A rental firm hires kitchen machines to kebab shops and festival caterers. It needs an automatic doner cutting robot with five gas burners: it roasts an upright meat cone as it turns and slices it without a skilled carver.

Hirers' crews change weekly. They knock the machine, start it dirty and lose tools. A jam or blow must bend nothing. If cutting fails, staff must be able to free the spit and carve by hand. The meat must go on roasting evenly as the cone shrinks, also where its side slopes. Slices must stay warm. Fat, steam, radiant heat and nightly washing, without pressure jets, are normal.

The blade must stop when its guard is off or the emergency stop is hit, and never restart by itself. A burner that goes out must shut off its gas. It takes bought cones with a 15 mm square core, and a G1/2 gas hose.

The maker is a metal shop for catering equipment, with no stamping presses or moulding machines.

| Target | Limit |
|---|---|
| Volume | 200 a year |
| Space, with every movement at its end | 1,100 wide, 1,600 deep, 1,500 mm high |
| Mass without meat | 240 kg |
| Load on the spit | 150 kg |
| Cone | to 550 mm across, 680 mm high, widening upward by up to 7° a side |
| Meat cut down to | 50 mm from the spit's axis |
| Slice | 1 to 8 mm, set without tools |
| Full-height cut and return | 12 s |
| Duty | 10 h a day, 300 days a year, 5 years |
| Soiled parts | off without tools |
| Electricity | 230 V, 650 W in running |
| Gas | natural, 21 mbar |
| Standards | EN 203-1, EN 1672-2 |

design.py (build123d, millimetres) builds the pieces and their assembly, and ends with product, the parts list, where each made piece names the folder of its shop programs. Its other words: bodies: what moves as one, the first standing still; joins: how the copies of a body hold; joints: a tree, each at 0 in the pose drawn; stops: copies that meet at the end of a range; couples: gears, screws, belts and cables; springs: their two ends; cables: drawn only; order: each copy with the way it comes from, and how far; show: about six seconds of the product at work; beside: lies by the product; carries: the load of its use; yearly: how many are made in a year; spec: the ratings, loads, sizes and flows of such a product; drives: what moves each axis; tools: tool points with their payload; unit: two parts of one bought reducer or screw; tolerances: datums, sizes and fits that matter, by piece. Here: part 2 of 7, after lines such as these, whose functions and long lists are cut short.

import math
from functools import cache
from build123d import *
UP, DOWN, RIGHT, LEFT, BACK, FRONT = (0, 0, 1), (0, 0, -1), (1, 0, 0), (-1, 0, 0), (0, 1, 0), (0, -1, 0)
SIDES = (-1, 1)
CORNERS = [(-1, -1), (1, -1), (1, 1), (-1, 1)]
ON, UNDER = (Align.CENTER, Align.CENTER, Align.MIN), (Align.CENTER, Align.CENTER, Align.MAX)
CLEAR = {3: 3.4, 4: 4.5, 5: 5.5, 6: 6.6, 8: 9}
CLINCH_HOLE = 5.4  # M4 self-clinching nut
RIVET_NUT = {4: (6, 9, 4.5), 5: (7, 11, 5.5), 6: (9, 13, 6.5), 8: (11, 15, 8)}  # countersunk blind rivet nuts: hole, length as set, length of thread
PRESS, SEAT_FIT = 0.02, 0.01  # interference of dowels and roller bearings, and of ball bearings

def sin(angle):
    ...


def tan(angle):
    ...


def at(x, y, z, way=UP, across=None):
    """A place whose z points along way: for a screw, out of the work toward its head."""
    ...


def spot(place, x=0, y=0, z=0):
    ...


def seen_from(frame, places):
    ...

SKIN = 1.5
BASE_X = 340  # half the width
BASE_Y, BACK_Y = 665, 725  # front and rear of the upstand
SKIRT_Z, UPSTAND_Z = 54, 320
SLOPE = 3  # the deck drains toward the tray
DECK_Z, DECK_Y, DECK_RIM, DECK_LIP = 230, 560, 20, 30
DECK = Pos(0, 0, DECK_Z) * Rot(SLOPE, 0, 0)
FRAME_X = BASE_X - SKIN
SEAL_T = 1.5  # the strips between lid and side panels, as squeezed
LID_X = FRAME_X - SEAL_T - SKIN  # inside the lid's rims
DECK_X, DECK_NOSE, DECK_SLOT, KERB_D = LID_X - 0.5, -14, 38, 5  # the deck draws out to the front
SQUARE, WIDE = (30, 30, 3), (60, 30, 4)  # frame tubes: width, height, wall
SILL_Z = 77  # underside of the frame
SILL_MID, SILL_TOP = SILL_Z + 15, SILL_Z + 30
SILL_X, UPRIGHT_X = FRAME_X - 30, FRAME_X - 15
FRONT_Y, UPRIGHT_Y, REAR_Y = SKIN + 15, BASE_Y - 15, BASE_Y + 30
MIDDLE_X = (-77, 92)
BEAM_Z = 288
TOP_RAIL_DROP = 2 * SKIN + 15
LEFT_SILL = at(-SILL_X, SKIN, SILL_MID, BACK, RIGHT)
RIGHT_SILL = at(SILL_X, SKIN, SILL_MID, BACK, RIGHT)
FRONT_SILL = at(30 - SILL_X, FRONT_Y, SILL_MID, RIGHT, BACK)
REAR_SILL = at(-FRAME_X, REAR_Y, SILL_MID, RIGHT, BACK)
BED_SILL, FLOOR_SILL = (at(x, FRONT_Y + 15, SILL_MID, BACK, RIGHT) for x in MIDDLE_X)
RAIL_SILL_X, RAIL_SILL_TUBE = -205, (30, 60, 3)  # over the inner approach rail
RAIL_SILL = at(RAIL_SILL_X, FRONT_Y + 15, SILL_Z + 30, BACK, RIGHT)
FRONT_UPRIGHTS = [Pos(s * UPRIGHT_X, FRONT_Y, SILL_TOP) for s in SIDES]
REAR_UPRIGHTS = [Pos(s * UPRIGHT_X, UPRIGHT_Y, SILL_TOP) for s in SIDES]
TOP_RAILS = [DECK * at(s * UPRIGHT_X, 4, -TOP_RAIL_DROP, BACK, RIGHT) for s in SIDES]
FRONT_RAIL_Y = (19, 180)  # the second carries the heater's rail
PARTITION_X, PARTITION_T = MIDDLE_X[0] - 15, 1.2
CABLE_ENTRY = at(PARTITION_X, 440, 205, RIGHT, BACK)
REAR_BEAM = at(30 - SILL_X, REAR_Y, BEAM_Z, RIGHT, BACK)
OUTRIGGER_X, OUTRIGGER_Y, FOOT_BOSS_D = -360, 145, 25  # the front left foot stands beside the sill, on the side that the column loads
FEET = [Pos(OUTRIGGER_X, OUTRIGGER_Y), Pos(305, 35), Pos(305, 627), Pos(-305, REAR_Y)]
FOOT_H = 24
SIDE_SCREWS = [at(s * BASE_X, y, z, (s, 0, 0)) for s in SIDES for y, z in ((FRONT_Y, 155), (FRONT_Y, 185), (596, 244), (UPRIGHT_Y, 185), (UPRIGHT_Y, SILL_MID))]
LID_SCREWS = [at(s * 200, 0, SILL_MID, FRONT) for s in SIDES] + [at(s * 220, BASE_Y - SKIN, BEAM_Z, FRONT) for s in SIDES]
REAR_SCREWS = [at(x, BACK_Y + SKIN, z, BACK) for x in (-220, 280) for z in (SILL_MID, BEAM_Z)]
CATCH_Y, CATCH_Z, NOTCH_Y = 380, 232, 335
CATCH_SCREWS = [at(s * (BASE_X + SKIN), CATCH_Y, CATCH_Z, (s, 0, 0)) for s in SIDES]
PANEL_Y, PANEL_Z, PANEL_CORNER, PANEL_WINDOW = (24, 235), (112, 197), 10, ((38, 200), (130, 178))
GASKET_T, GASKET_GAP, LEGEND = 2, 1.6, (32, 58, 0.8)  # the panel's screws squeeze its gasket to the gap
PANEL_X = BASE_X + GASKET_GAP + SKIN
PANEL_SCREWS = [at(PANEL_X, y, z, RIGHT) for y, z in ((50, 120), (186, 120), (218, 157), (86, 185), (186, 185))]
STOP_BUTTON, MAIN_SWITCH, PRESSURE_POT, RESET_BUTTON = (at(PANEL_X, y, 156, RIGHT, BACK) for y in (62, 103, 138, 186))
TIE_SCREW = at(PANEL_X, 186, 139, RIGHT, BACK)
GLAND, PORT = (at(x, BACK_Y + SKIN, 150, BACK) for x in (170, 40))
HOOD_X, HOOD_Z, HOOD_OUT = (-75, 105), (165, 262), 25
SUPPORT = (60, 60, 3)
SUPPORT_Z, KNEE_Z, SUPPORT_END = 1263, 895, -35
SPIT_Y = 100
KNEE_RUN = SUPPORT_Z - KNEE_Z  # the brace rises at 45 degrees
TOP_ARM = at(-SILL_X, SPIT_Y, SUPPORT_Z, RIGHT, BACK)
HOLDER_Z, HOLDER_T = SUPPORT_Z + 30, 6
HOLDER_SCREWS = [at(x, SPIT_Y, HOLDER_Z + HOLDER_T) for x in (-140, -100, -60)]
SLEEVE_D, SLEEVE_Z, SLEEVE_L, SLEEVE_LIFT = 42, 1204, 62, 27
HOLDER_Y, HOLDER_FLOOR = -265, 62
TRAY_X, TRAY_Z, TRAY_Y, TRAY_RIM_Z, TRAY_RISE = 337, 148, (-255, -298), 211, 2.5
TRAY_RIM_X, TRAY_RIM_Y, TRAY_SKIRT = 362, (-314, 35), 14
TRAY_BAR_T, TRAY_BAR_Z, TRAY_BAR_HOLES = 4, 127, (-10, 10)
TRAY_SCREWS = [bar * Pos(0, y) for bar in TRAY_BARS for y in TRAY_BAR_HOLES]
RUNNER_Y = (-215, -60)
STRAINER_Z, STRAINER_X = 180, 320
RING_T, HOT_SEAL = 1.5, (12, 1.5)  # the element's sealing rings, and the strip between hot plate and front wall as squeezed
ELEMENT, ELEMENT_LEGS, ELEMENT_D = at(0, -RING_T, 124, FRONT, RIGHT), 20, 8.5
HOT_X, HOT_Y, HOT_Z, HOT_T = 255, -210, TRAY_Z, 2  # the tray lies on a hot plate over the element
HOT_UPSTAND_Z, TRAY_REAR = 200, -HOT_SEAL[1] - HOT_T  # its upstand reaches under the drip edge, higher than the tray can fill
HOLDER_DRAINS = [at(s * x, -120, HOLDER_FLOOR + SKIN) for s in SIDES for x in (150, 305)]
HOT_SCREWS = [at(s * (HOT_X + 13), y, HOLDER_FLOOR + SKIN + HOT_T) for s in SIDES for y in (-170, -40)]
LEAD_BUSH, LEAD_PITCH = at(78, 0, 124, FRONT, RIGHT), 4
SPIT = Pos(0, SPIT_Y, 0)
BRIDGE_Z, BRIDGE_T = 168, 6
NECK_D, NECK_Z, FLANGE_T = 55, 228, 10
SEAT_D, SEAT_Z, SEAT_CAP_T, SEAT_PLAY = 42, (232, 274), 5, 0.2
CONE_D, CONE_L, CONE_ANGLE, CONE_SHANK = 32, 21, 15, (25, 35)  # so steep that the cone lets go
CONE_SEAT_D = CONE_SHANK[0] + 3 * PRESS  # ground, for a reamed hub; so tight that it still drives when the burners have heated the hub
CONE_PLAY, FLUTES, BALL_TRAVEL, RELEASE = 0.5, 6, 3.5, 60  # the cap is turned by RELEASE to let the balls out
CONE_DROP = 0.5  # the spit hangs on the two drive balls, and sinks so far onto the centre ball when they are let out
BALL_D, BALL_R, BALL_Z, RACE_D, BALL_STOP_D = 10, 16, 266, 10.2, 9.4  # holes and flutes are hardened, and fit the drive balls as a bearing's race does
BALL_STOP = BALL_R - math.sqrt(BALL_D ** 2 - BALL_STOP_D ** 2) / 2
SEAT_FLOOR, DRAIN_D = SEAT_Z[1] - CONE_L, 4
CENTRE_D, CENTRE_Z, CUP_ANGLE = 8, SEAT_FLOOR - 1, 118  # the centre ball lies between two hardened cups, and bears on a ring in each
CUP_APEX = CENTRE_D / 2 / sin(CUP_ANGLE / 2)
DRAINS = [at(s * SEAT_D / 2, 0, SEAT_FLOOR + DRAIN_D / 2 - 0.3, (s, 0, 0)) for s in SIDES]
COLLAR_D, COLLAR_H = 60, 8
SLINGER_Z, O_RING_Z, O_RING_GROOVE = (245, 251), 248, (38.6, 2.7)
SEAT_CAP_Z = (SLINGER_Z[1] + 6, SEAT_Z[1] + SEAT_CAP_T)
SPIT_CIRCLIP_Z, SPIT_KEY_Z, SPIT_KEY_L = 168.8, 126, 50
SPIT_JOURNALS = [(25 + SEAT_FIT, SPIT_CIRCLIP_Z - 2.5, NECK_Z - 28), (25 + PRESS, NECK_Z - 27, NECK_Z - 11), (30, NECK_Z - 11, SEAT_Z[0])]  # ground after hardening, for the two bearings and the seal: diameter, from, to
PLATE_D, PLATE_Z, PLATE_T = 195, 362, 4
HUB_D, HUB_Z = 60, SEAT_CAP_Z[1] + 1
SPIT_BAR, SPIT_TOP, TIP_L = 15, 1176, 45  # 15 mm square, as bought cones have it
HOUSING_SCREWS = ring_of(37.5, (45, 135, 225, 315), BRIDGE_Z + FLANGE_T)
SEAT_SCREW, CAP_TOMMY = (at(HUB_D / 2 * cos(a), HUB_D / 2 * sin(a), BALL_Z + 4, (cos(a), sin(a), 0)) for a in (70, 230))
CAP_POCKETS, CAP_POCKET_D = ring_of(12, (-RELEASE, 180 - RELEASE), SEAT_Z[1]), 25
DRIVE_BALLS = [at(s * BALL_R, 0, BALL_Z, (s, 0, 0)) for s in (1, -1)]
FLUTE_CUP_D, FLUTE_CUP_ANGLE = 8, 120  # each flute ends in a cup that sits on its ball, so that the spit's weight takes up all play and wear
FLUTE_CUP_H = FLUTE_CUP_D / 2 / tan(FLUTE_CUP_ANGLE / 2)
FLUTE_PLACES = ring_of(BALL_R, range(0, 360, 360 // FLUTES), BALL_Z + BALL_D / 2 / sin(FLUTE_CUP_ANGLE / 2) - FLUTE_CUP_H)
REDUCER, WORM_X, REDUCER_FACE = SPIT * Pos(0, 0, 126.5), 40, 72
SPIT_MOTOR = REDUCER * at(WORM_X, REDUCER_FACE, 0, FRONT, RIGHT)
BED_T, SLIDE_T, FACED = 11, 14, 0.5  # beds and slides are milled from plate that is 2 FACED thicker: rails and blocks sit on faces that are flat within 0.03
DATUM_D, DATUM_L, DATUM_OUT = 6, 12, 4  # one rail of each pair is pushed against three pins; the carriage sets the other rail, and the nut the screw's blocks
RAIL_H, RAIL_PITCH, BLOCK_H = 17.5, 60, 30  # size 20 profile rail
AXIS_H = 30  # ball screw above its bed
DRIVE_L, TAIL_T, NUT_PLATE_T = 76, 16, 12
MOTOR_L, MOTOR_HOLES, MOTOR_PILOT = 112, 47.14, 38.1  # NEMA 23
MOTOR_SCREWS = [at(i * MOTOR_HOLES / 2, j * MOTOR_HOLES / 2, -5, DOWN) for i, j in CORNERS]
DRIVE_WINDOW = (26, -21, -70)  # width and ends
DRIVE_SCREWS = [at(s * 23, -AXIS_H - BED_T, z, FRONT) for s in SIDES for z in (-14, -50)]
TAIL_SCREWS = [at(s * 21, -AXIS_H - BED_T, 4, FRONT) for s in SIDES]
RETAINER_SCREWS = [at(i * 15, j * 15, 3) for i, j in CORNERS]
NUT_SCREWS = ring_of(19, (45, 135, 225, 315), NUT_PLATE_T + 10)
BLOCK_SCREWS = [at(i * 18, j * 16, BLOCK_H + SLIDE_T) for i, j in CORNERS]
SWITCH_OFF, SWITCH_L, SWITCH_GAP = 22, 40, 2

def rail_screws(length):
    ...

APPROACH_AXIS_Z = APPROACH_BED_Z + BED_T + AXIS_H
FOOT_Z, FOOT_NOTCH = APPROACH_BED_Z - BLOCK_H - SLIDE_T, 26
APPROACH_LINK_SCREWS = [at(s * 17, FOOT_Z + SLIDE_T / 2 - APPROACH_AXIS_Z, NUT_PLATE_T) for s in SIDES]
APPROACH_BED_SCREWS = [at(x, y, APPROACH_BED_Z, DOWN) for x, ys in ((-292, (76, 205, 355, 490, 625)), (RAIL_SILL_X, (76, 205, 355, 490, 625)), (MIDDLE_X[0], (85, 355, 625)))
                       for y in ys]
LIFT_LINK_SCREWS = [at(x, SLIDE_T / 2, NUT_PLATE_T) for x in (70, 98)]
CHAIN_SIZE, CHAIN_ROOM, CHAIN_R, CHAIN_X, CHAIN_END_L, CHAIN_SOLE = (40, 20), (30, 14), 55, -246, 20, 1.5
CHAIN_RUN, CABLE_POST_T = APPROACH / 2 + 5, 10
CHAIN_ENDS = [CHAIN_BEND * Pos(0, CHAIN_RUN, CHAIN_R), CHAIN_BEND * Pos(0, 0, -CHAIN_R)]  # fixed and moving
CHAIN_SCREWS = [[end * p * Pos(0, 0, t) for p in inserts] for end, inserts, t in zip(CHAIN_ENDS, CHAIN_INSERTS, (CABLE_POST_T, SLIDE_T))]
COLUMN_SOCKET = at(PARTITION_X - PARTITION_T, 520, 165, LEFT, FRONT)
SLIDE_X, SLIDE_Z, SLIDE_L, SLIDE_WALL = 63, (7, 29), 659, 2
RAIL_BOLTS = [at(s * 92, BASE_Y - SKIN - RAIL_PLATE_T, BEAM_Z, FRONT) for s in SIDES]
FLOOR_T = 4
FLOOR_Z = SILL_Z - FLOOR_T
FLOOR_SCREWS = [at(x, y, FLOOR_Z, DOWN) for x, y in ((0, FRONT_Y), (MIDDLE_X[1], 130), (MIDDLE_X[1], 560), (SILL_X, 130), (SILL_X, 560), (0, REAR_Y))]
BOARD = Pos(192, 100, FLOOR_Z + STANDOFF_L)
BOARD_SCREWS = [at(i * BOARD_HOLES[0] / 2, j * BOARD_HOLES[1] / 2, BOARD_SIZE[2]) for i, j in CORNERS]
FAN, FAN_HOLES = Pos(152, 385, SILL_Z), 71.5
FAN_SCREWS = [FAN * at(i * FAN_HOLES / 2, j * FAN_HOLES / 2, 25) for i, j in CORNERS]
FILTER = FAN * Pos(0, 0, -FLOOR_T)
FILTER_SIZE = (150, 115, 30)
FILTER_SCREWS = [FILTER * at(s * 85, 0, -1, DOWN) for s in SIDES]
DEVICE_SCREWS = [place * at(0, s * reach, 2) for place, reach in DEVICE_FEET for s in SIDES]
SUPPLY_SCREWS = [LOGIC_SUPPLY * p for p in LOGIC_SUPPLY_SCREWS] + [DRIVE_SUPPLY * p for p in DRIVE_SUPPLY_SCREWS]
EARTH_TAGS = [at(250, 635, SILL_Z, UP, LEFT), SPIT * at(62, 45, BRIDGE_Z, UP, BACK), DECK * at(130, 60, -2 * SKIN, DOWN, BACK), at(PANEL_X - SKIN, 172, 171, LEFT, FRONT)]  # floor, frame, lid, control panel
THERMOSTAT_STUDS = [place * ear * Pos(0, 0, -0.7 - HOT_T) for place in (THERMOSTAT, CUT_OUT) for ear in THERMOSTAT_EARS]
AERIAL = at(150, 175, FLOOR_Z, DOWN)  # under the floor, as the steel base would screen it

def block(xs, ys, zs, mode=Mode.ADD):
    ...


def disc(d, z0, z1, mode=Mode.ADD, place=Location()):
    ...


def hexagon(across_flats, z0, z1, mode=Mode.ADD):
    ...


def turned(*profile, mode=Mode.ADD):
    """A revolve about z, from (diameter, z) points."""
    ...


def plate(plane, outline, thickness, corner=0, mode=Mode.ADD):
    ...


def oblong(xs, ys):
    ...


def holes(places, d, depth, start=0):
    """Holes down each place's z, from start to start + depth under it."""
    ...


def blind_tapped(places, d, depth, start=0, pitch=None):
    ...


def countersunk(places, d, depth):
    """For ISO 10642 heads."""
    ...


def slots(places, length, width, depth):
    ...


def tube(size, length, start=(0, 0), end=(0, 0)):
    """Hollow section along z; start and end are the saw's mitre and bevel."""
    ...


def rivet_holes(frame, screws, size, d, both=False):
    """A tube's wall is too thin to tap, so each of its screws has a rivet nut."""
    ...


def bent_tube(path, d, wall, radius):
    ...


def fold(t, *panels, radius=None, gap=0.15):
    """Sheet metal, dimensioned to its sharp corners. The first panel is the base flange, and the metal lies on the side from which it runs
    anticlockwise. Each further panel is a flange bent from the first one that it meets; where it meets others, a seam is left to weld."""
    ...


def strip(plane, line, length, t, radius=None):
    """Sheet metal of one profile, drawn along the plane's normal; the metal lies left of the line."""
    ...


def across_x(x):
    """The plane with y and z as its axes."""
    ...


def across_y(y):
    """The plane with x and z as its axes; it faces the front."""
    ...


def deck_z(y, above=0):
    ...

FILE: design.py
@cache
def make_nut(d, across_flats, height):
    with BuildPart() as nut:
        hexagon(across_flats, 0, height)
        disc(d, 0, height, Mode.SUBTRACT)
    return nut.part


@cache
def make_ring(bore, outside, height):  # washers, seals, bearing rings, buffers; a coil spring as fitted
    with BuildPart() as ring:
        disc(outside, 0, height)
        disc(bore, 0, height, Mode.SUBTRACT)
    return ring.part


def make_inner_ring(bore, outside, width):
    return make_ring(bore, bore + 0.32 * (outside - bore), width)


def make_outer_ring(bore, outside, width):
    """With its balls or rollers."""
    with BuildPart() as ring:
        land, race = outside - 0.3 * (outside - bore), bore + 0.32 * (outside - bore) + 0.06
        turned((land, 0), (outside, 0), (outside, width), (land, width), (land, width - 0.3), (race, width - 0.3), (race, 0.3), (land, 0.3))
    return ring.part


@cache
def make_circlip(groove, outside, thickness):
    with BuildPart() as clip:
        add(make_ring(groove, outside, thickness))
        block((-0.3 * groove, 0.3 * groove), (-outside, 0), (0, thickness), Mode.SUBTRACT)
    return clip.part


@cache
def make_pin(d, length):  # ISO 2338
    with BuildPart() as pin:
        disc(d, 0, length)
        chamfer(pin.edges().filter_by(GeomType.CIRCLE), 0.08 * d)
    return pin.part


@cache
def make_ball(d):
    with BuildPart() as ball:
        Sphere(d / 2)
    return ball.part


@cache
def make_rivet_nut(d):
    hole, length, threaded = RIVET_NUT[d]
    with BuildPart() as nut:
        turned((d + 0.6, 0), (hole + 2, 0), (hole, -1), (hole, 0.4 - length), (hole - 0.8, -length), (d, -length), (d, threaded - length), (d + 0.6, threaded - length))
    return nut.part


def make_clinch_nut():
    with BuildPart() as nut:
        turned((4, -0.9), (CLINCH_HOLE, -0.9), (CLINCH_HOLE, 0), (7.9, 0), (7.9, 2), (4, 2))
    return nut.part


def make_grommet(bore, hole, wall):
    with BuildPart() as grommet:
        turned((bore, 1.5), (hole + 4, 1.5), (hole + 4, 0), (hole, 0), (hole, -wall), (hole + 4, -wall), (hole + 4, -wall - 1.5), (bore, -wall - 1.5))
    return grommet.part


# Frame, TIG welded from tube
FRAME_SCREWS = SIDE_SCREWS + LID_SCREWS + REAR_SCREWS + CATCH_SCREWS + TRAY_SCREWS + FLOOR_SCREWS


def make_left_sill():
    with BuildPart() as sill:
        tube(WIDE, BASE_Y - SKIN)
        rivet_holes(LEFT_SILL, SIDE_SCREWS, WIDE, 5)
        rivet_holes(LEFT_SILL, APPROACH_BED_SCREWS, WIDE, 6)
    return sill.part


def make_right_sill():
    with BuildPart() as sill:
        tube(WIDE, BASE_Y - SKIN)
        rivet_holes(RIGHT_SILL, SIDE_SCREWS + FLOOR_SCREWS, WIDE, 5)
    return sill.part


def make_front_sill():
    with BuildPart() as sill:
        tube(SQUARE, 2 * (SILL_X - 30))
        rivet_holes(FRONT_SILL, LID_SCREWS + FLOOR_SCREWS, SQUARE, 5)
    return sill.part


def make_rear_sill():
    with BuildPart() as sill:
        tube(WIDE, 2 * FRAME_X - SKIN)
        rivet_holes(REAR_SILL, REAR_SCREWS + FLOOR_SCREWS, WIDE, 5)
    return sill.part


def make_bed_sill():
    with BuildPart() as sill:
        tube(SQUARE, BASE_Y - FRONT_Y - 15)
        rivet_holes(BED_SILL, APPROACH_BED_SCREWS, SQUARE, 6)
    return sill.part


def make_rail_sill():
    with BuildPart() as sill:
        tube(RAIL_SILL_TUBE, BASE_Y - FRONT_Y - 15)
        rivet_holes(RAIL_SILL, APPROACH_BED_SCREWS, RAIL_SILL_TUBE, 6)
    return sill.part


def make_cable_post():  # carries the drag chain's fixed end
    with BuildPart() as post:
        y = CHAIN_ENDS[0].position.Y
        plate(Plane.XY.offset(SILL_Z + RAIL_SILL_TUBE[1]), oblong((CHAIN_X - 28, RAIL_SILL_X + 8), (y, y + CHAIN_END_L + 4)), CABLE_POST_T, 2)
        holes(CHAIN_SCREWS[0], CLEAR[4], CABLE_POST_T)
    return post.part


def make_floor_sill():
    with BuildPart() as sill:
        tube(SQUARE, BASE_Y - FRONT_Y - 15)
        rivet_holes(FLOOR_SILL, FLOOR_SCREWS, SQUARE, 5)
    return sill.part


def upright(place):
    """Drilled on both sides, so that one piece serves left and right."""
    with BuildPart() as post:
        tube(SQUARE, deck_z(place.position.Y, -TOP_RAIL_DROP - 15) - SILL_TOP, end=(0, SLOPE))
        rivet_holes(place, FRAME_SCREWS, SQUARE, 5, both=True)
    return post.part


def make_front_upright():
    return upright(FRONT_UPRIGHTS[1])


def make_rear_upright():
    return upright(REAR_UPRIGHTS[1])


def make_top_rail():
    with BuildPart() as rail:
        tube(SQUARE, BASE_Y - 7)
        rivet_holes(TOP_RAILS[1], SIDE_SCREWS + CATCH_SCREWS, SQUARE, 5, both=True)
    return rail.part


def make_front_rail():
    with BuildPart() as rail:
        tube(SQUARE, 2 * SILL_X)
    return rail.part


def make_partition():
    """Shuts the electrics off from the approach axis."""
    with BuildPart() as partition:
        sill, beam, rail = SILL_TOP + 0.5, BEAM_Z - 15.5, FRONT_RAIL_Y[1]
        top = [(y, deck_z(y, -2 * SKIN - drop)) for y, drop in ((BASE_Y + 0.5, 0.5), (rail + 17.5, 0.5), (rail + 17.5, 30.5), (rail - 15.5, 30.5), (rail - 15.5, 0.5),
                                                                (FRONT_RAIL_Y[0] + 17.5, 0.5), (FRONT_RAIL_Y[0] + 17.5, 30.5), (2, 30.5))]
        low = [(2, sill), (FRONT_Y + 15.5, sill), (FRONT_Y + 15.5, SILL_MID), (BASE_Y - 0.5, SILL_MID), (BASE_Y - 0.5, sill), (BACK_Y - 0.5, sill), (BACK_Y - 0.5, beam), (BASE_Y + 0.5, beam)]
        plate(across_x(PARTITION_X - PARTITION_T), low + top, PARTITION_T)
        holes([CABLE_ENTRY], 32, PARTITION_T)
        holes([COLUMN_SOCKET], 40.4, PARTITION_T)
    return partition.part


def make_corner_post():
    with BuildPart() as post:
        tube((WIDE[1], WIDE[0], WIDE[2]), BEAM_Z - 15 - SILL_TOP)
    return post.part


def make_rear_beam():
    with BuildPart() as beam:
        tube(WIDE, 2 * SILL_X - SKIN)
        rivet_holes(REAR_BEAM, LID_SCREWS + REAR_SCREWS, WIDE, 5)
        rivet_holes(REAR_BEAM, RAIL_BOLTS, WIDE, 8)
    return beam.part


def make_foot_boss():
    with BuildPart() as boss:
        height = SILL_Z - SKIRT_Z
        turned((10, 0), (FOOT_BOSS_D - 1, 0), (FOOT_BOSS_D, 0.5), (FOOT_BOSS_D, height), (10, height))
    return boss.part


def make_foot_lug():
    """Square bar, welded to the left sill."""
    with BuildPart() as lug:
        half = FOOT_BOSS_D / 2
        block((-half, -FRAME_X - OUTRIGGER_X), (-half, half), (0, FOOT_BOSS_D))
    return lug.part


def make_foot_pad():
    with BuildPart() as pad:
        turned((0, 0), (50, 0), (50, 4), (40, 12), (24, 18), (12, 18), (12, 8), (0, 8))
    return pad.part


def make_foot_stud():
    with BuildPart() as stud:
        disc(12, 8, 18)
        hexagon(13, 18, FOOT_H)
        disc(10, FOOT_H, FOOT_H + 50)
    return stud.part


# Top support
def make_post():
    with BuildPart() as post:
        tube(SUPPORT, KNEE_Z - SILL_TOP, end=(0, 22.5))
    return post.part


def make_brace():
    with BuildPart() as brace:
        tube(SUPPORT, KNEE_RUN / sin(45), (0, -22.5), (0, 22.5))
    return brace.part


def make_top_run():
    with BuildPart() as run:
        tube(SUPPORT, REAR_Y - KNEE_RUN - SPIT_Y, (0, -22.5), (-45, 0))
    return run.part


def make_top_arm():
    with BuildPart() as arm:
        tube(SUPPORT, SILL_X + SUPPORT_END, (45, 0))
        rivet_holes(TOP_ARM, HOLDER_SCREWS, SUPPORT, 6)
    return arm.part


def make_top_arm_cap():
    with BuildPart() as cap:
        plate(Plane.XY, oblong((-30, 30), (-30, 30)), 2, 4)
    return cap.part


def make_holder_plate():
    with BuildPart() as holder:
        with BuildSketch():
            Circle(22)
            Rectangle(161, 44, align=(Align.MAX, Align.CENTER))
        extrude(amount=HOLDER_T)
        countersunk(seen_from(SPIT * Pos(0, 0, HOLDER_Z), HOLDER_SCREWS), 6, HOLDER_T)
        disc(12, 0, HOLDER_T, Mode.SUBTRACT)
    return holder.part


def make_holder_pin():
    """Welded through the plate; the sleeve hangs on its head."""
    with BuildPart() as pin:
        head = SLEEVE_Z + SLEEVE_L - 12 - HOLDER_Z
        turned((0, head - 4), (16, head - 4), (16, head), (11.9, head), (11.9, HOLDER_T - 0.5), (10.9, HOLDER_T), (0, HOLDER_T))
    return pin.part


def make_holder_sleeve():
    with BuildPart() as sleeve:
        turned((17, 0), (SLEEVE_D - 2, 0), (SLEEVE_D, 1), (SLEEVE_D, SLEEVE_L - 1), (SLEEVE_D - 2, SLEEVE_L), (12, SLEEVE_L), (12, SLEEVE_L - 12), (17, SLEEVE_L - 12))
        holes([at(SLEEVE_D / 2, 0, SLEEVE_L / 2, RIGHT)], 4, SLEEVE_D / 2)  # breather
    return sleeve.part


def make_holder_bush():
    with BuildPart() as bush:
        turned((12, 0), (17.04, 0), (17.04, 17.5), (16, 18), (10, 18), (10, 1))
    return bush.part


# Skins of the base
def make_lid():
    """Front wall, sloping top and the upstand's face. With its rims, whose corners are welded, and its collar it is a tight pan over the electrics."""
    with BuildPart() as lid:
        def top(x, y, above=-SKIN):
            return x, y, deck_z(y, above)

        x, y = FRAME_X, BASE_Y - SKIN
        front = [top(-x, 0), top(x, 0), (x, 0, SKIRT_Z), (-x, 0, SKIRT_Z)]
        rear = [top(-x, y), top(x, y), (x, y, UPSTAND_Z - SKIN), (-x, y, UPSTAND_Z - SKIN)]
        rims = [[top(s * LID_X, 4), top(s * LID_X, y - 0.2), top(s * LID_X, y - 0.2, DECK_RIM), top(s * LID_X, 4, DECK_RIM)] for s in SIDES]
        fold(SKIN, [top(-LID_X, 0), top(-LID_X, y), top(LID_X, y), top(LID_X, 0)], front, rear, *rims)
        holes(LID_SCREWS + TRAY_SCREWS, CLEAR[5], 8)
        holes(RAIL_BOLTS, CLEAR[8], 10)
        holes([DECK * SPIT], COLLAR_D - 2 * SKIN, 5)
        holes([ELEMENT * Pos(s * ELEMENT_LEGS, 0, 1) for s in SIDES], 14.5, 5)
        holes([LEAD_BUSH], 16.2, SKIN)
        holes(EARTH_TAGS[2:3], 4, SKIN)
    return lid.part


def make_side_seal():
    with BuildPart() as seal:
        block((-SEAL_T / 2, SEAL_T / 2), (6, BASE_Y - 3), (DECK_RIM - 16, DECK_RIM - 1))
    return seal.part


def make_drip_edge():
    """What runs off the lid drops into the tray, not behind it."""
    with BuildPart() as edge:
        strip(across_x(-DECK_X + 8), [(0, 222), (0, 211), (-8, 202)][::-1], 2 * DECK_X - 16, 1)
    return edge.part


def side_panel(s, rear, ear=()):
    """ear: where a tab is bent outward from the top edge."""
    top = [(y, deck_z(y, DECK_RIM)) for y in (BASE_Y, NOTCH_Y + 22, NOTCH_Y - 22, 0)]
    notch = [(NOTCH_Y + 4, CATCH_Z + 16), (NOTCH_Y + 4, CATCH_Z - 16), (NOTCH_Y - 4, CATCH_Z - 16), (NOTCH_Y - 4, CATCH_Z + 16)]
    behind = [(rear, top[0][1])] if rear > BASE_Y else []
    root = [spot(DECK, 0, y, DECK_RIM + rise)[1:] for y, rise in zip(2 * ear[1:] + 2 * ear[:1], (0, 5, 5, 0))]
    outline = [(s * BASE_X, *p) for p in ((0, SKIRT_Z), (rear, SKIRT_Z), *behind, *top[:2], *notch, top[2], *root, top[3])]
    tabs = [[(s * (BASE_X + out), *root[k]) for out, k in ((0, 1), (0, 2), (14, 2), (14, 1))]] if ear else []
    fold(SKIN, outline[::-s], *tabs)
    holes(SIDE_SCREWS + CATCH_SCREWS, CLEAR[5], 5)


def make_left_side():
    with BuildPart() as side:
        side_panel(-1, BACK_Y + SKIN, (70, 140))
        half = FOOT_BOSS_D / 2 + 1.5
        plate(across_x(-BASE_X), oblong((OUTRIGGER_Y - half, OUTRIGGER_Y + half), (0, SILL_Z + FOOT_BOSS_D + 1.5)), SKIN, 2, Mode.SUBTRACT)  # for the foot's lug
    return side.part


def make_right_side():
    with BuildPart() as side:
        side_panel(1, BASE_Y)
        plate(across_x(FRAME_X), oblong(*PANEL_WINDOW), SKIN, 4, Mode.SUBTRACT)  # behind the control panel
        holes(PANEL_SCREWS, CLINCH_HOLE, 5)
    return side.part


def make_rear_cover():
    with BuildPart() as cover:
        x0, x1, y0, y1 = 31 - SILL_X, BASE_X, BASE_Y - SKIN, BACK_Y + SKIN
        back = [(x0, y1, SKIRT_Z), (x1, y1, SKIRT_Z), (x1, y1, UPSTAND_Z), (x0, y1, UPSTAND_Z)]
        top = [(x0, y1, UPSTAND_Z), (x1, y1, UPSTAND_Z), (x1, y0, UPSTAND_Z), (x0, y0, UPSTAND_Z)]
        end = [(x1, y1, SKIRT_Z), (x1, BASE_Y + 0.5, SKIRT_Z), (x1, BASE_Y + 0.5, UPSTAND_Z), (x1, y1, UPSTAND_Z)]
        fold(SKIN, back, top, end)
        holes(REAR_SCREWS, CLEAR[5], 3)
        holes([GLAND, PORT], 16.2, 3)
        slots([at(x, y1, z, BACK, RIGHT) for x in (-30, 60) for z in range(178, 262, 14)], 70, 5, SKIN)  # air outlet
    return cover.part


def make_floor():
    with BuildPart() as floor:
        plate(Plane.XY.offset(FLOOR_Z), oblong((-60, FRAME_X - 3), (4, BACK_Y - 15)), FLOOR_T, 4)
        holes([foot * Pos(0, 0, SILL_Z) for foot in FEET[1:3]], 38, FLOOR_T)
        holes([FAN], 76, FLOOR_T)
        holes(FLOOR_SCREWS, CLEAR[5], FLOOR_T)
        holes(SUPPLY_SCREWS, CLEAR[4], FLOOR_T)
        holes(DEVICE_SCREWS + FAN_SCREWS + FILTER_SCREWS, 4, 30)
        holes(EARTH_TAGS[:1], 4, FLOOR_T)
        holes([AERIAL], 12.5, FLOOR_T)
        holes([BOARD * p for p in BOARD_SCREWS], 4.2, 15)
    return floor.part


def make_filter_holder():
    with BuildPart() as holder:
        w, length, h = FILTER_SIZE
        x = w / 2 + 1
        strip(across_y(length / 2), [(-x - 18, -1), (-x, -1), (-x, -h - 1), (x, -h - 1), (x, -1), (x + 18, -1)], length, 1)
        holes(seen_from(FILTER, FILTER_SCREWS), CLEAR[4], 1)
        slots([at(0, y, -h) for y in range(-42, 43, 14)], w - 30, 8, 1)
    return holder.part


def make_filter_pad():  # squeezed against the floor
    with BuildPart() as pad:
        w, length, h = FILTER_SIZE
        block((1 - w / 2, w / 2 - 1), (-length / 2, length / 2), (-h, 0))
    return pad.part


def make_control_panel():
    """Its top is a canopy, which sheds water clear of the controls."""
    with BuildPart() as panel:
        low, top = PANEL_Z
        strip(across_y(PANEL_Y[1]), [(PANEL_X, low), (PANEL_X, top), (PANEL_X + 18, top - 1), (PANEL_X + 27, top - 7)], PANEL_Y[1] - PANEL_Y[0], SKIN)
        fillet(panel.edges().filter_by(Axis.X).group_by(Axis.Z)[0], PANEL_CORNER)
        holes(PANEL_SCREWS, CLEAR[4], 2)
        holes([TIE_SCREW], CLEAR[3], 2)
        holes([STOP_BUTTON], 22.3, 2)
        holes([PRESSURE_POT], 10.2, 2)
        holes([RESET_BUTTON], 12.2, 2)
        holes(EARTH_TAGS[3:], 4, SKIN)
        with Locations(MAIN_SWITCH):
            Box(13, 19.2, 4, mode=Mode.SUBTRACT)
    return panel.part


def make_panel_gasket():
    with BuildPart() as gasket:
        face = across_x(BASE_X + (GASKET_GAP - GASKET_T) / 2)
        plate(face, oblong(PANEL_Y, (PANEL_Z[0], PANEL_Z[1] + 4)), GASKET_T, PANEL_CORNER)
        plate(face, oblong(*PANEL_WINDOW), GASKET_T, 4, Mode.SUBTRACT)
        holes(PANEL_SCREWS, CLEAR[4], 5)
    return gasket.part


def make_vent_hood():
    """Open only underneath, it keeps spray from the air outlet."""
    with BuildPart() as hood:
        (x0, x1), (z0, z1), y0, y1 = HOOD_X, HOOD_Z, BACK_Y + SKIN, BACK_Y + SKIN + HOOD_OUT
        sides = [[(x, y1, z0), (x, y0, z0), (x, y0, z1), (x, y1, z1)] for x in HOOD_X]
        fold(1, [(x0, y1, z0), (x1, y1, z0), (x1, y1, z1), (x0, y1, z1)], *sides, [(x0, y1, z1), (x1, y1, z1), (x1, y0, z1), (x0, y0, z1)])
    return hood.part


def make_deck():
    """With the tray out it slides forward under its catches, past the spit and the rail's feet, to be washed."""
    with BuildPart() as deck:
        x, lip, nose, z = DECK_X, DECK_X - 6, DECK_NOSE, -SKIN
        pan = [(-x, 2, z), (-lip, 2, z), (-lip, nose, z), (lip, nose, z), (lip, 2, z), (x, 2, z), (x, DECK_Y, z), (-x, DECK_Y, z)]
        rims = [[(s * x, 2, z), (s * x, DECK_Y, z), (s * x, DECK_Y, DECK_RIM), (s * x, 2, DECK_RIM)] for s in SIDES]
        rear = [(-x, DECK_Y, z), (x, DECK_Y, z), (x, DECK_Y, DECK_RIM), (-x, DECK_Y, DECK_RIM)]
        front = [(-lip, nose, z), (lip, nose, z), (lip, nose, -DECK_LIP), (-lip, nose, -DECK_LIP)]
        fold(SKIN, pan, *rims, rear, front)
        block((-SLIDE_X - 3, SLIDE_X + 3), (DECK_Y - 2 * SKIN, DECK_Y), (z, DECK_RIM), Mode.SUBTRACT)  # way for the heater's rail
        plate(Plane.XY.offset(z), oblong((-DECK_SLOT, DECK_SLOT), (SPIT_Y - DECK_SLOT, DECK_Y + 30)), SKIN, 27, Mode.SUBTRACT)
    return deck.part


KERB_X, KERB_R = DECK_SLOT + 3, 30
KERB_PATH = [(s * KERB_X, y, KERB_D / 2) for s, y in ((-1, DECK_Y - 4), (-1, SPIT_Y - KERB_X), (1, SPIT_Y - KERB_X), (1, DECK_Y - 4))]


def make_deck_kerb():  # keeps the fat from running into the slot
    with BuildPart() as kerb:
        bent_tube(KERB_PATH, KERB_D, 0, KERB_R)
    return kerb.part


def make_deck_collar():  # seal-welded on the lid, it keeps fat and water out of the base
    return make_ring(COLLAR_D - 2 * SKIN, COLLAR_D, COLLAR_H)


def deck_catch(s):
    """Hooks over the deck's rim. The left one, has no ear: the column passes there."""
    x, y0, y1, z0 = s * BASE_X, NOTCH_Y + 22, CATCH_Y + 30, CATCH_Z - 20
    top = [deck_z(y, DECK_RIM + SKIN) for y in (y0, y1)]
    back = [(x, y0, z0), (x, y1, z0), (x, y1, z0 + 36), (x, y1 - 8, z0 + 36), (x, y1 - 8, deck_z(y1 - 8, DECK_RIM + SKIN)), (x, y0, top[0])]
    hook = [back[5], back[4], (x - s * 12, *back[4][1:]), (x - s * 12, *back[5][1:])]
    grip = [back[1], back[2], (x + s * 14, *back[2][1:]), (x + s * 14, *back[1][1:])]
    fold(SKIN, back[::s], hook, *[grip] * (s > 0))
    holes(CATCH_SCREWS, CLEAR[5], 2)


def make_left_catch():
    with BuildPart() as catch:
        deck_catch(-1)
    return catch.part


def make_right_catch():
    with BuildPart() as catch:
        deck_catch(1)
    return catch.part


# Tray
def make_tray_holder():
    with BuildPart() as holder:
        x, y, z, low, high = BASE_X, HOLDER_Y, HOLDER_FLOOR, 136, 188
        panels = [[(-x, y, z), (x, y, z), (x, 0, z), (-x, 0, z)], [(-x, y, z), (x, y, z), (x, y, low), (-x, y, low)]]
        panels.append([(-x, y, low), (x, y, low), (x + 13, y - 13, low + 9), (-x - 13, y - 13, low + 9)])
        for s in SIDES:
            slope = [(s * x, y + 30, low + 6), (s * x, -30, high)]
            panels.append([(s * x, y, z), (s * x, 0, z), (s * x, 0, high), slope[1], slope[0], (s * x, y + 30, low - 2), (s * x, y, low - 2)])
            panels.append([*slope, *[(s * (x + 13), py, pz) for _, py, pz in slope[::-1]]])
            panels.append([(s * x, 0, z + 8), (s * x, 0, high - 3), (s * (x - 28), 0, high - 3), (s * (x - 28), 0, z + 8)])
        fold(SKIN, *panels)
        holes(TRAY_SCREWS, CLEAR[5], 2, TRAY_BAR_T)
        holes(HOT_SCREWS, CLINCH_HOLE, SKIN, HOT_T)
        holes(HOLDER_DRAINS, 8, SKIN)
    return holder.part


def make_tray_bar():
    """Clamps the holder's thin flange to the frame."""
    with BuildPart() as bar:
        plate(Plane.XY.offset(-TRAY_BAR_T), oblong((-11, 11), (-19, 19)), TRAY_BAR_T, 2)
        holes([Pos(0, y) for y in TRAY_BAR_HOLES], CLEAR[5], TRAY_BAR_T)
    return bar.part


def make_tray_runner():
    with BuildPart() as runner:
        length = RUNNER_Y[1] - RUNNER_Y[0]
        strip(across_y(length / 2), [(0, -28), (0, 0), (-26, 0)], length, SKIN)
    return runner.part


def tray_rim(x, y, drop=0):
    return x, y, TRAY_RIM_Z + (y - TRAY_Y[1]) * tan(TRAY_RISE) - drop


def make_tray():
    """Floor, front and rear; the two sides are TIG welded on all round, and the tray is tried with water."""
    with BuildPart() as tray:
        x, z, rear, out = TRAY_X - 1, TRAY_Z, TRAY_REAR, TRAY_RIM_X - 1.3
        (foot, lip), (nose, _) = TRAY_Y, TRAY_RIM_Y
        fold(1, [(-x, foot, z), (x, foot, z), (x, rear, z), (-x, rear, z)],
             [(-x, foot, z), (x, foot, z), tray_rim(x, lip), tray_rim(-x, lip)],
             [(-x, rear, z), (x, rear, z), (x, rear, z + 47), (-x, rear, z + 47)],
             [tray_rim(-x, lip), tray_rim(x, lip), tray_rim(out, nose), tray_rim(-out, nose)],
             [tray_rim(-out, nose), tray_rim(out, nose), tray_rim(out, nose, TRAY_SKIRT), tray_rim(-out, nose, TRAY_SKIRT)])
    return tray.part


def tray_side(s):
    x, rear, out = TRAY_X, TRAY_REAR, TRAY_RIM_X
    (foot, lip), (nose, tail) = TRAY_Y, TRAY_RIM_Y
    wall = [(s * x, foot, TRAY_Z), tray_rim(s * x, lip), tray_rim(s * x, rear), (s * x, rear, TRAY_Z)]
    ledge = [tray_rim(s * px, py) for px, py in ((x, lip), (x, rear), (x + 5, rear), (x + 5, tail), (out, tail), (out, nose))]
    skirt = [tray_rim(s * out, nose), tray_rim(s * out, tail), tray_rim(s * out, tail, TRAY_SKIRT), tray_rim(s * out, nose, TRAY_SKIRT)]
    fold(1, wall[::s], ledge, skirt)


def make_left_tray_side():
    with BuildPart() as side:
        tray_side(-1)
    return side.part


def make_right_tray_side():
    with BuildPart() as side:
        tray_side(1)
    return side.part


def make_strainer():
    with BuildPart() as strainer:
        x, z, front, rear, foot = STRAINER_X, STRAINER_Z - 1, -268, DECK_NOSE - 2, TRAY_Z + 1
        top = [(-x, front, z), (x, front, z), (x, rear, z), (-x, rear, z)]
        legs = [[(-x, y, z), (x, y, z), (x, toe, low), (-x, toe, low)] for y, toe, low in ((front, front + 20, foot + 0.55), (rear, rear, foot))]
        wings = [[(s * x, front, z), (s * x, rear, z), (s * (x + 14), rear, z + 40), (s * (x + 14 * 0.8), front + 20, z + 40 * 0.8)] for s in SIDES]
        fold(1, top, *legs, *wings)
        holes([at(px, py, STRAINER_Z) for px in range(-285, 286, 30) for py in range(-235, -100, 42)], 5, 1)
        slots([at(px, -55, STRAINER_Z) * Rot(0, 0, 50 * (-1) ** k) for k, px in enumerate(range(-280, 281, 40))], 44, 6, 1)
        for s in SIDES:  # hand holes
            plate(Plane(at(s * (x + 7), -140, z + 20, (-s * 40, 0, 14), BACK)).offset(-2), oblong((-47.5, 47.5), (-10, 10)), 4, 2, Mode.SUBTRACT)
    return strainer.part

def make_element():  # its runs lie against the hot plate
    with BuildPart() as element:
        x, reach, rise = ELEMENT_LEGS, 230, HOT_Z - HOT_T - ELEMENT_D / 2 - ELEMENT.position.Z
        half = [(x, 0, -18), (x, 0, 15), (x, rise, 45), (x, rise, 75), (reach, rise, 75), (reach, rise, 185)]
        bent_tube([(-px, py, pz) for px, py, pz in half] + half[::-1], ELEMENT_D, 0, 18)
        for s in SIDES:
            disc(14, -15, 0, place=Pos(s * x, 0))
            disc(20, 0, 5, place=Pos(s * x, 0))
    return element.part


def make_hot_plate():
    """Shuts the element in, and spreads its heat to the tray and to the thermostat. With its corners welded and its upstand sealed to the front wall,
    it sheds what spills to the front and the sides.."""
    with BuildPart() as hot:
        x, y, z, low, rear = HOT_X, HOT_Y, HOT_Z, HOLDER_FLOOR + SKIN + HOT_T, -HOT_SEAL[1]
        top = [(-x, y, z), (-x, TRAY_REAR, z), (x, TRAY_REAR, z), (x, y, z)]
        walls = [[(s * x, y, z), (s * x, TRAY_REAR - 3, z), (s * x, TRAY_REAR - 3, z - 5), (s * x, rear, z - 5), (s * x, rear, low), (s * x, y, low)] for s in SIDES]
        feet = [[(s * x, y, low), (s * x, rear, low), (s * (x + 22), rear, low), (s * (x + 22), y, low)] for s in SIDES]
        upstand = [(-x, TRAY_REAR, z), (x, TRAY_REAR, z), (x, TRAY_REAR, HOT_UPSTAND_Z), (-x, TRAY_REAR, HOT_UPSTAND_Z)]
        fold(HOT_T, top, *walls, [(-x, y, z), (x, y, z), (x, y, low), (-x, y, low)], *feet, upstand)
        holes(HOT_SCREWS, CLEAR[4], HOT_T)
        holes(THERMOSTAT_STUDS, 3, HOT_T, -HOT_T)
    return hot.part


def make_hot_seal():  # behind the upstand and down both walls
    with BuildPart() as seal:
        (w, t), low = HOT_SEAL, HOLDER_FLOOR + SKIN
        x, top = HOT_X - HOT_T / 2 + w / 2, HOT_UPSTAND_Z
        half = [(x, top), (x, low), (x - w, low), (x - w, top - w)]
        plate(across_y(0), half + [(-px, z) for px, z in half[::-1]], t)
    return seal.part


def make_lead_gland():  # M16 x 1.5, with an insert for two leads
    with BuildPart() as gland:
        turned((0, -8), (16, -8), (16, 0), (18, 0), (18, 17), (15, 20), (0, 20))
        hexagon(20, 0, 4)
        holes([at(s * LEAD_PITCH / 2, 0, 20) for s in SIDES], 3, 28)
    return gland.part


# Spit drive
def make_spit_bridge():
    with BuildPart() as bridge:
        left, right = MIDDLE_X[0] - BRIDGE_T / 2, MIDDLE_X[1] + BRIDGE_T / 2
        strip(across_y(65), [(right, SILL_TOP), (right, BRIDGE_Z), (left, BRIDGE_Z), (left, SILL_TOP)], 125, BRIDGE_T, 9)
        holes([at(0, 0, BRIDGE_Z)], 60.4, BRIDGE_T)
        holes(HOUSING_SCREWS, CLEAR[6], 20)
        holes(seen_from(SPIT, EARTH_TAGS[1:2]), 4, BRIDGE_T)
    return bridge.part


def make_spit_housing():
    with BuildPart() as housing:
        z, top, seat = BRIDGE_Z, NECK_Z, 47 - SEAT_FIT
        turned((48, z - 3), (59, z - 3), (60, z - 2.5), (60, z), (95, z), (95, z + FLANGE_T), (NECK_D, z + FLANGE_T), (NECK_D, top - 0.5), (NECK_D - 1, top),
               (48, top), (47 - PRESS, top - 0.5), (47 - PRESS, top - 26), (42, top - 26), (42, z + 14), (seat, z + 14), (seat, z - 2.5))
        holes(HOUSING_SCREWS, CLEAR[6], FLANGE_T)
    return housing.part


def make_spit_shaft():
    """Its hardened head is the seat: a cone with two drive balls in radial holes, a centre ball at its foot, and two drains that empty it onto the slinger."""
    with BuildPart() as shaft:
        (low, top), clip, head = SEAT_Z, SPIT_CIRCLIP_Z, SEAT_D - SEAT_PLAY
        (seat, start, end), *upper = SPIT_JOURNALS
        (root, width), pocket, apex = O_RING_GROOVE, CENTRE_D + 0.1, CENTRE_Z - CUP_APEX
        turned((0, 92), (17, 92), (18, 92.5), (18, clip - 3), (24, clip - 3), (seat, start), (seat, clip - 0.1), (23.9, clip - 0.1), (23.9, clip + 1.2), (seat, clip + 1.2),
               (seat, end), *[(d, z) for d, *span in upper for z in span], (SEAT_D + 2, low), (SEAT_D + 2, SLINGER_Z[0]), (head, SLINGER_Z[0]),
               (head, O_RING_Z - width / 2), (root, O_RING_Z - width / 2), (root, O_RING_Z + width / 2), (head, O_RING_Z + width / 2), (head, top - 0.5), (head - 1, top),
               (CONE_D, top), (CONE_D - 2 * CONE_L * tan(CONE_ANGLE), SEAT_FLOOR), (pocket, SEAT_FLOOR), (pocket, apex + pocket / 2 / tan(CUP_ANGLE / 2)), (0, apex))
        holes(DRIVE_BALLS, RACE_D, BALL_R - BALL_STOP + 6, -6)
        holes(DRIVE_BALLS, BALL_STOP_D, 7)
        holes(DRAINS, DRAIN_D, SEAT_D / 2 - 3)
        slots([at(9, 0, SPIT_KEY_Z, RIGHT, UP)], SPIT_KEY_L, 6, 3.5)  # DIN 6885 keyway
    return shaft.part


def make_slinger():
    """Sealed on the shaft under every opening of seat and cap, it sheds fat and water outside the collar."""
    with BuildPart() as slinger:
        (low, top), bore, skirt = SLINGER_Z, SEAT_D - SEAT_PLAY / 2, COLLAR_D + 6
        turned((bore + 0.6, low), (skirt, low), (skirt, low - 7), (skirt + 4, low - 7), (skirt + 4, low + 2), (bore + 2, top), (bore, top), (bore, low + 0.8))
    return slinger.part


def make_o_ring(bore, cord):
    with BuildPart() as ring:
        Torus((bore + cord) / 2, cord / 2)
    return ring.part


def make_spit_key():
    with BuildPart() as key:
        with BuildSketch():
            SlotOverall(SPIT_KEY_L, 6)
        extrude(amount=6)
    return key.part


def make_seat_cap():
    """Holds the balls in the spit's flutes, and is hardened where they bear. With its screw slackened it is turned by a hook wrench until its two pockets
    let the balls out: the spit then spins on the centre ball for carving by hand, or sinks home at any angle. Turned back, it lifts the spit onto the balls."""
    with BuildPart() as cap:
        (low, top), z, bore = SEAT_CAP_Z, SEAT_Z[1], CONE_D + 2
        turned((bore, z), (SEAT_D, z), (SEAT_D, low + 0.5), (SEAT_D + 1, low), (HUB_D, low), (HUB_D, top), (bore, top))
        holes(CAP_POCKETS, CAP_POCKET_D, z - low)
        holes([SEAT_SCREW], 5, 10)
        holes([CAP_TOMMY], 5, 5)
    return cap.part


def make_reducer_case():
    with BuildPart() as case:
        half = BRIDGE_Z - BRIDGE_T - REDUCER.position.Z
        plate(Plane.XY.offset(-half), oblong((-50, 71.5), (-50, 50)), 2 * half, 8)
        block((WORM_X - 29, WORM_X + 29), (50, REDUCER_FACE), (-29, 29))
        disc(60, half, half + 2.5)
        disc(64, -12.05, 12.05, Mode.SUBTRACT)
        disc(30.1, -half, half + 2.5, Mode.SUBTRACT)
        motor = REDUCER.inverse() * SPIT_MOTOR
        disc(17.1, 0, REDUCER_FACE + 38.05, Mode.SUBTRACT, motor)
        disc(MOTOR_PILOT, 0, 3, Mode.SUBTRACT, motor)
        holes([motor * p for p in MOTOR_SCREWS], 5, 13, 5)
        holes(seen_from(REDUCER, [SPIT * p for p in HOUSING_SCREWS]), 6, 12, FLANGE_T + BRIDGE_T)
    return case.part


def make_reducer_wheel():
    with BuildPart() as wheel:
        disc(30, -35, 35)
        disc(62, -12, 12)
        disc(18, -35, 35, Mode.SUBTRACT)
        block((0, 11.8), (-3, 3), (-35, 35), Mode.SUBTRACT)
    return wheel.part


def make_reducer_worm():
    with BuildPart() as worm:
        disc(17, 4, REDUCER_FACE + 38)
        motor_shaft(4, 22, Mode.SUBTRACT)
    return worm.part


# Spit
def make_spit_cone():
    """Hardened and ground."""
    with BuildPart() as cone:
        top, tip, (d, length), apex = SEAT_Z[1], SEAT_FLOOR + 1.6, CONE_SHANK, CENTRE_Z + CUP_APEX + CONE_DROP
        neck, shank = CONE_D - CONE_PLAY, CONE_SEAT_D
        turned((0, apex), (2 * (apex - tip) * tan(CUP_ANGLE / 2), tip), (neck - 2 * (top - tip) * tan(CONE_ANGLE), tip), (neck, top), (neck, HUB_Z), (shank, HUB_Z),
               (shank, HUB_Z + length - 2), (d - 1, HUB_Z + length), (0, HUB_Z + length))
        holes(FLUTE_PLACES, RACE_D, CONE_L)  # the flutes that the balls drive
        with Locations(*FLUTE_PLACES):
            Cone(FLUTE_CUP_D / 2, 0, FLUTE_CUP_H, align=ON, mode=Mode.SUBTRACT)
    return cone.part


def make_spit_foot():
    with BuildPart() as foot:
        d, floor = CONE_SHANK[0], HUB_Z + CONE_SHANK[1] + 3
        turned((0, floor), (d, floor), (d, HUB_Z + 0.5), (d + 1, HUB_Z), (HUB_D - 1, HUB_Z), (HUB_D, HUB_Z + 0.5), (HUB_D, PLATE_Z),
               (7.9, PLATE_Z), (7.9, PLATE_Z + 19.5), (6.9, PLATE_Z + 20), (0, PLATE_Z + 20))
    return foot.part


def make_meat_plate():
    return make_ring(8.3, PLATE_D, PLATE_T)


def make_spit_bar():
    with BuildPart() as bar:
        length = SPIT_TOP - PLATE_Z - PLATE_T
        Box(SPIT_BAR, SPIT_BAR, length, align=ON)
        holes([at(0, 0, 0, DOWN), at(0, 0, length)], 8, 18)
    return bar.part


def make_spit_tip():
    with BuildPart() as tip:
        turned((0, -15), (6.9, -15), (7.9, -14.5), (7.9, 0), (15, 0), (15, 2), (9.9, 10), (9.9, TIP_L - 3), (5, TIP_L), (0, TIP_L))
    return tip.part


# Guides and drives of approach and lift
def rail_section(length, play):
    w, waist, h = 10 + play, 7.3 + play, RAIL_H + play
    half = [(w, -play), (w, 8), (waist, 10), (waist, 12), (w, 14), (w, h)]
    return across_x(-length / 2), half + [(-y, z) for y, z in half[::-1]], length


def make_rail(length):
    with BuildPart() as rail:
        plate(*rail_section(length, 0))
        holes(rail_screws(length), 6, 9)
        holes(rail_screws(length), 9.5, 8.5, -8.5)
    return rail.part


def make_rail_block():
    with BuildPart() as carriage:
        block((-25.25, 25.25), (-22, 22), (4.6, BLOCK_H))
        block((-38.75, 38.75), (-21.3, 21.3), (4.6, BLOCK_H - 1.3))
        plate(*rail_section(80, 0.05), mode=Mode.SUBTRACT)
        holes(BLOCK_SCREWS, 5, 6, SLIDE_T)
    return carriage.part


def make_ball_screw(length):
    with BuildPart() as screw:
        turned((0, -51), (9, -51), (10, -50.5), (10, -36), (12, -36), (12, 0), (16, 0), (16, length), (10, length), (10, length + 8), (9.6, length + 8),
               (9.6, length + 9.1), (10, length + 9.1), (10, length + 11), (0, length + 11))
    return screw.part


def make_ball_nut(length):
    with BuildPart() as nut:
        disc(48, NUT_PLATE_T, NUT_PLATE_T + 10)
        block((-24, 24), (-20, 20), (0, 30), Mode.INTERSECT)
        disc(28, NUT_PLATE_T + 10 - length, NUT_PLATE_T)
        disc(16.4, -length, length, Mode.SUBTRACT)
        holes(NUT_SCREWS, 5.5, 10)
    return nut.part


def motor_shaft(z0, z1, mode=Mode.ADD):
    with BuildSketch(Plane.XY.offset(z0)) as section:
        Circle(4)
        with Locations((0, 4.5)):
            Rectangle(8, 2, mode=Mode.SUBTRACT)
    extrude(section.sketch, z1 - z0, mode=mode)


def make_motor_stator():
    with BuildPart() as stator:
        plate(Plane.XY.offset(-MOTOR_L), oblong((-28.2, 28.2), (-28.2, 28.2)), MOTOR_L, 3)
        for i, j in CORNERS:
            block((i * 18.7, i * 29), (j * 18.7, j * 29), (-MOTOR_L, -5), Mode.SUBTRACT)
        disc(MOTOR_PILOT, 0, 1.6)
        disc(36.4, -88, -12, Mode.SUBTRACT)
        disc(8.1, -100, 1.6, Mode.SUBTRACT)
        holes(MOTOR_SCREWS, 5.3, 5)
    return stator.part


def make_motor_rotor():
    with BuildPart() as rotor:
        turned((0, -99), (8, -99), (8, -87), (36, -87), (36, -13), (8, -13), (8, 21), (0, 21))
        block((-5, 5), (3.5, 5), (4, 21), Mode.SUBTRACT)
    return rotor.part


def make_motor_brake():
    with BuildPart() as brake:
        disc(52, -MOTOR_L - 30, -MOTOR_L)
        chamfer(brake.edges().sort_by(Axis.Z)[0], 2)
    return brake.part


def make_coupling():
    """Slips at 280 N on the approach, which spares the spit's bar, and at 700 N on the lift."""
    with BuildPart() as coupling:
        disc(26, 4, 39)
        disc(10, 24, 39, Mode.SUBTRACT)
        motor_shaft(4, 22, Mode.SUBTRACT)
    return coupling.part


def make_drive_block():
    """Holds the screw's fixed bearings and the motor on one bore."""
    with BuildPart() as body:
        block((-30, 30), (-AXIS_H, 30), (-DRIVE_L, 0))
        turned((0, 0), (29, 0), (28, -0.5), (28, -16), (23, -16), (23, -20), (MOTOR_PILOT, -20), (MOTOR_PILOT, 0.5 - DRIVE_L), (MOTOR_PILOT + 1, -DRIVE_L), (0, -DRIVE_L), mode=Mode.SUBTRACT)
        w, z0, z1 = DRIVE_WINDOW  # a key reaches the bearing nut's locking screw and both clamp screws of the coupling
        plate(across_y(30), oblong((-w / 2, w / 2), (z1, z0)), 17, 7, Mode.SUBTRACT)
        blind_tapped(RETAINER_SCREWS, 4, 8, 3)
        blind_tapped([Pos(0, 0, -DRIVE_L) * p for p in MOTOR_SCREWS], 5, 12, 5)
        blind_tapped(DRIVE_SCREWS, 6, 11, BED_T)
    return body.part


def make_bearing_retainer():
    with BuildPart() as retainer:
        plate(Plane.XY, oblong((-22, 22), (-22, 22)), 3, 5)
        disc(23, 0, 3, Mode.SUBTRACT)
        holes(RETAINER_SCREWS, CLEAR[4], 3)
    return retainer.part


def make_bearing_spacer():
    with BuildPart() as spacer:
        turned((12.1, 0), (17, 0), (17, 6), (12.1, 6))
    return spacer.part


def make_tail_block():
    """The floating bearing slides in it."""
    with BuildPart() as body:
        block((-30, 30), (-AXIS_H, 30), (-4, TAIL_T - 4))
        turned((0, -4), (26, -4), (26, TAIL_T - 4.5), (27, TAIL_T - 4), (0, TAIL_T - 4), mode=Mode.SUBTRACT)
        holes([at(SWITCH_OFF, SWITCH_OFF, TAIL_T - 4)], 8, TAIL_T)
        blind_tapped(TAIL_SCREWS, 6, 11, BED_T)
    return body.part


def make_switch(length):  # M8 x 1, from its sensing face
    with BuildPart() as switch:
        disc(8, 0, length)
    return switch.part


def nut_plate(outline, screws):
    plate(Plane.XY, outline, NUT_PLATE_T, 3)
    disc(28.4, 0, NUT_PLATE_T, Mode.SUBTRACT)
    holes(NUT_SCREWS, 5, NUT_PLATE_T, 10)
    holes(screws, CLEAR[6], NUT_PLATE_T)


def make_approach_nut_plate():
    with BuildPart() as part:
        nut_plate(oblong((-28, 28), (FOOT_Z - APPROACH_AXIS_Z, 28)), APPROACH_LINK_SCREWS)
    return part.part


def make_lift_nut_plate():
    with BuildPart() as part:
        nut_plate([(-28, -26), (28, -26), (48, -6), (108, -6), (108, 20), (48, 20), (28, 28), (-28, 28)], LIFT_LINK_SCREWS)
    return part.part


def bed_holes(rails, length, datums, drive, tail, buffers, screws, zone):
    holes(datums, DATUM_D - PRESS, BED_T)
    holes([rail * p for rail in rails for p in rail_screws(length)], 5, BED_T, 9)
    holes([drive * p for p in DRIVE_SCREWS] + [tail * p for p in TAIL_SCREWS], CLEAR[6], BED_T)
    holes(buffers, 8, BED_T)
    holes([zone], 8, BED_T, SWITCH_GAP - BLOCK_H - BED_T)  # M8 x 1
    countersunk(screws, 6, BED_T)
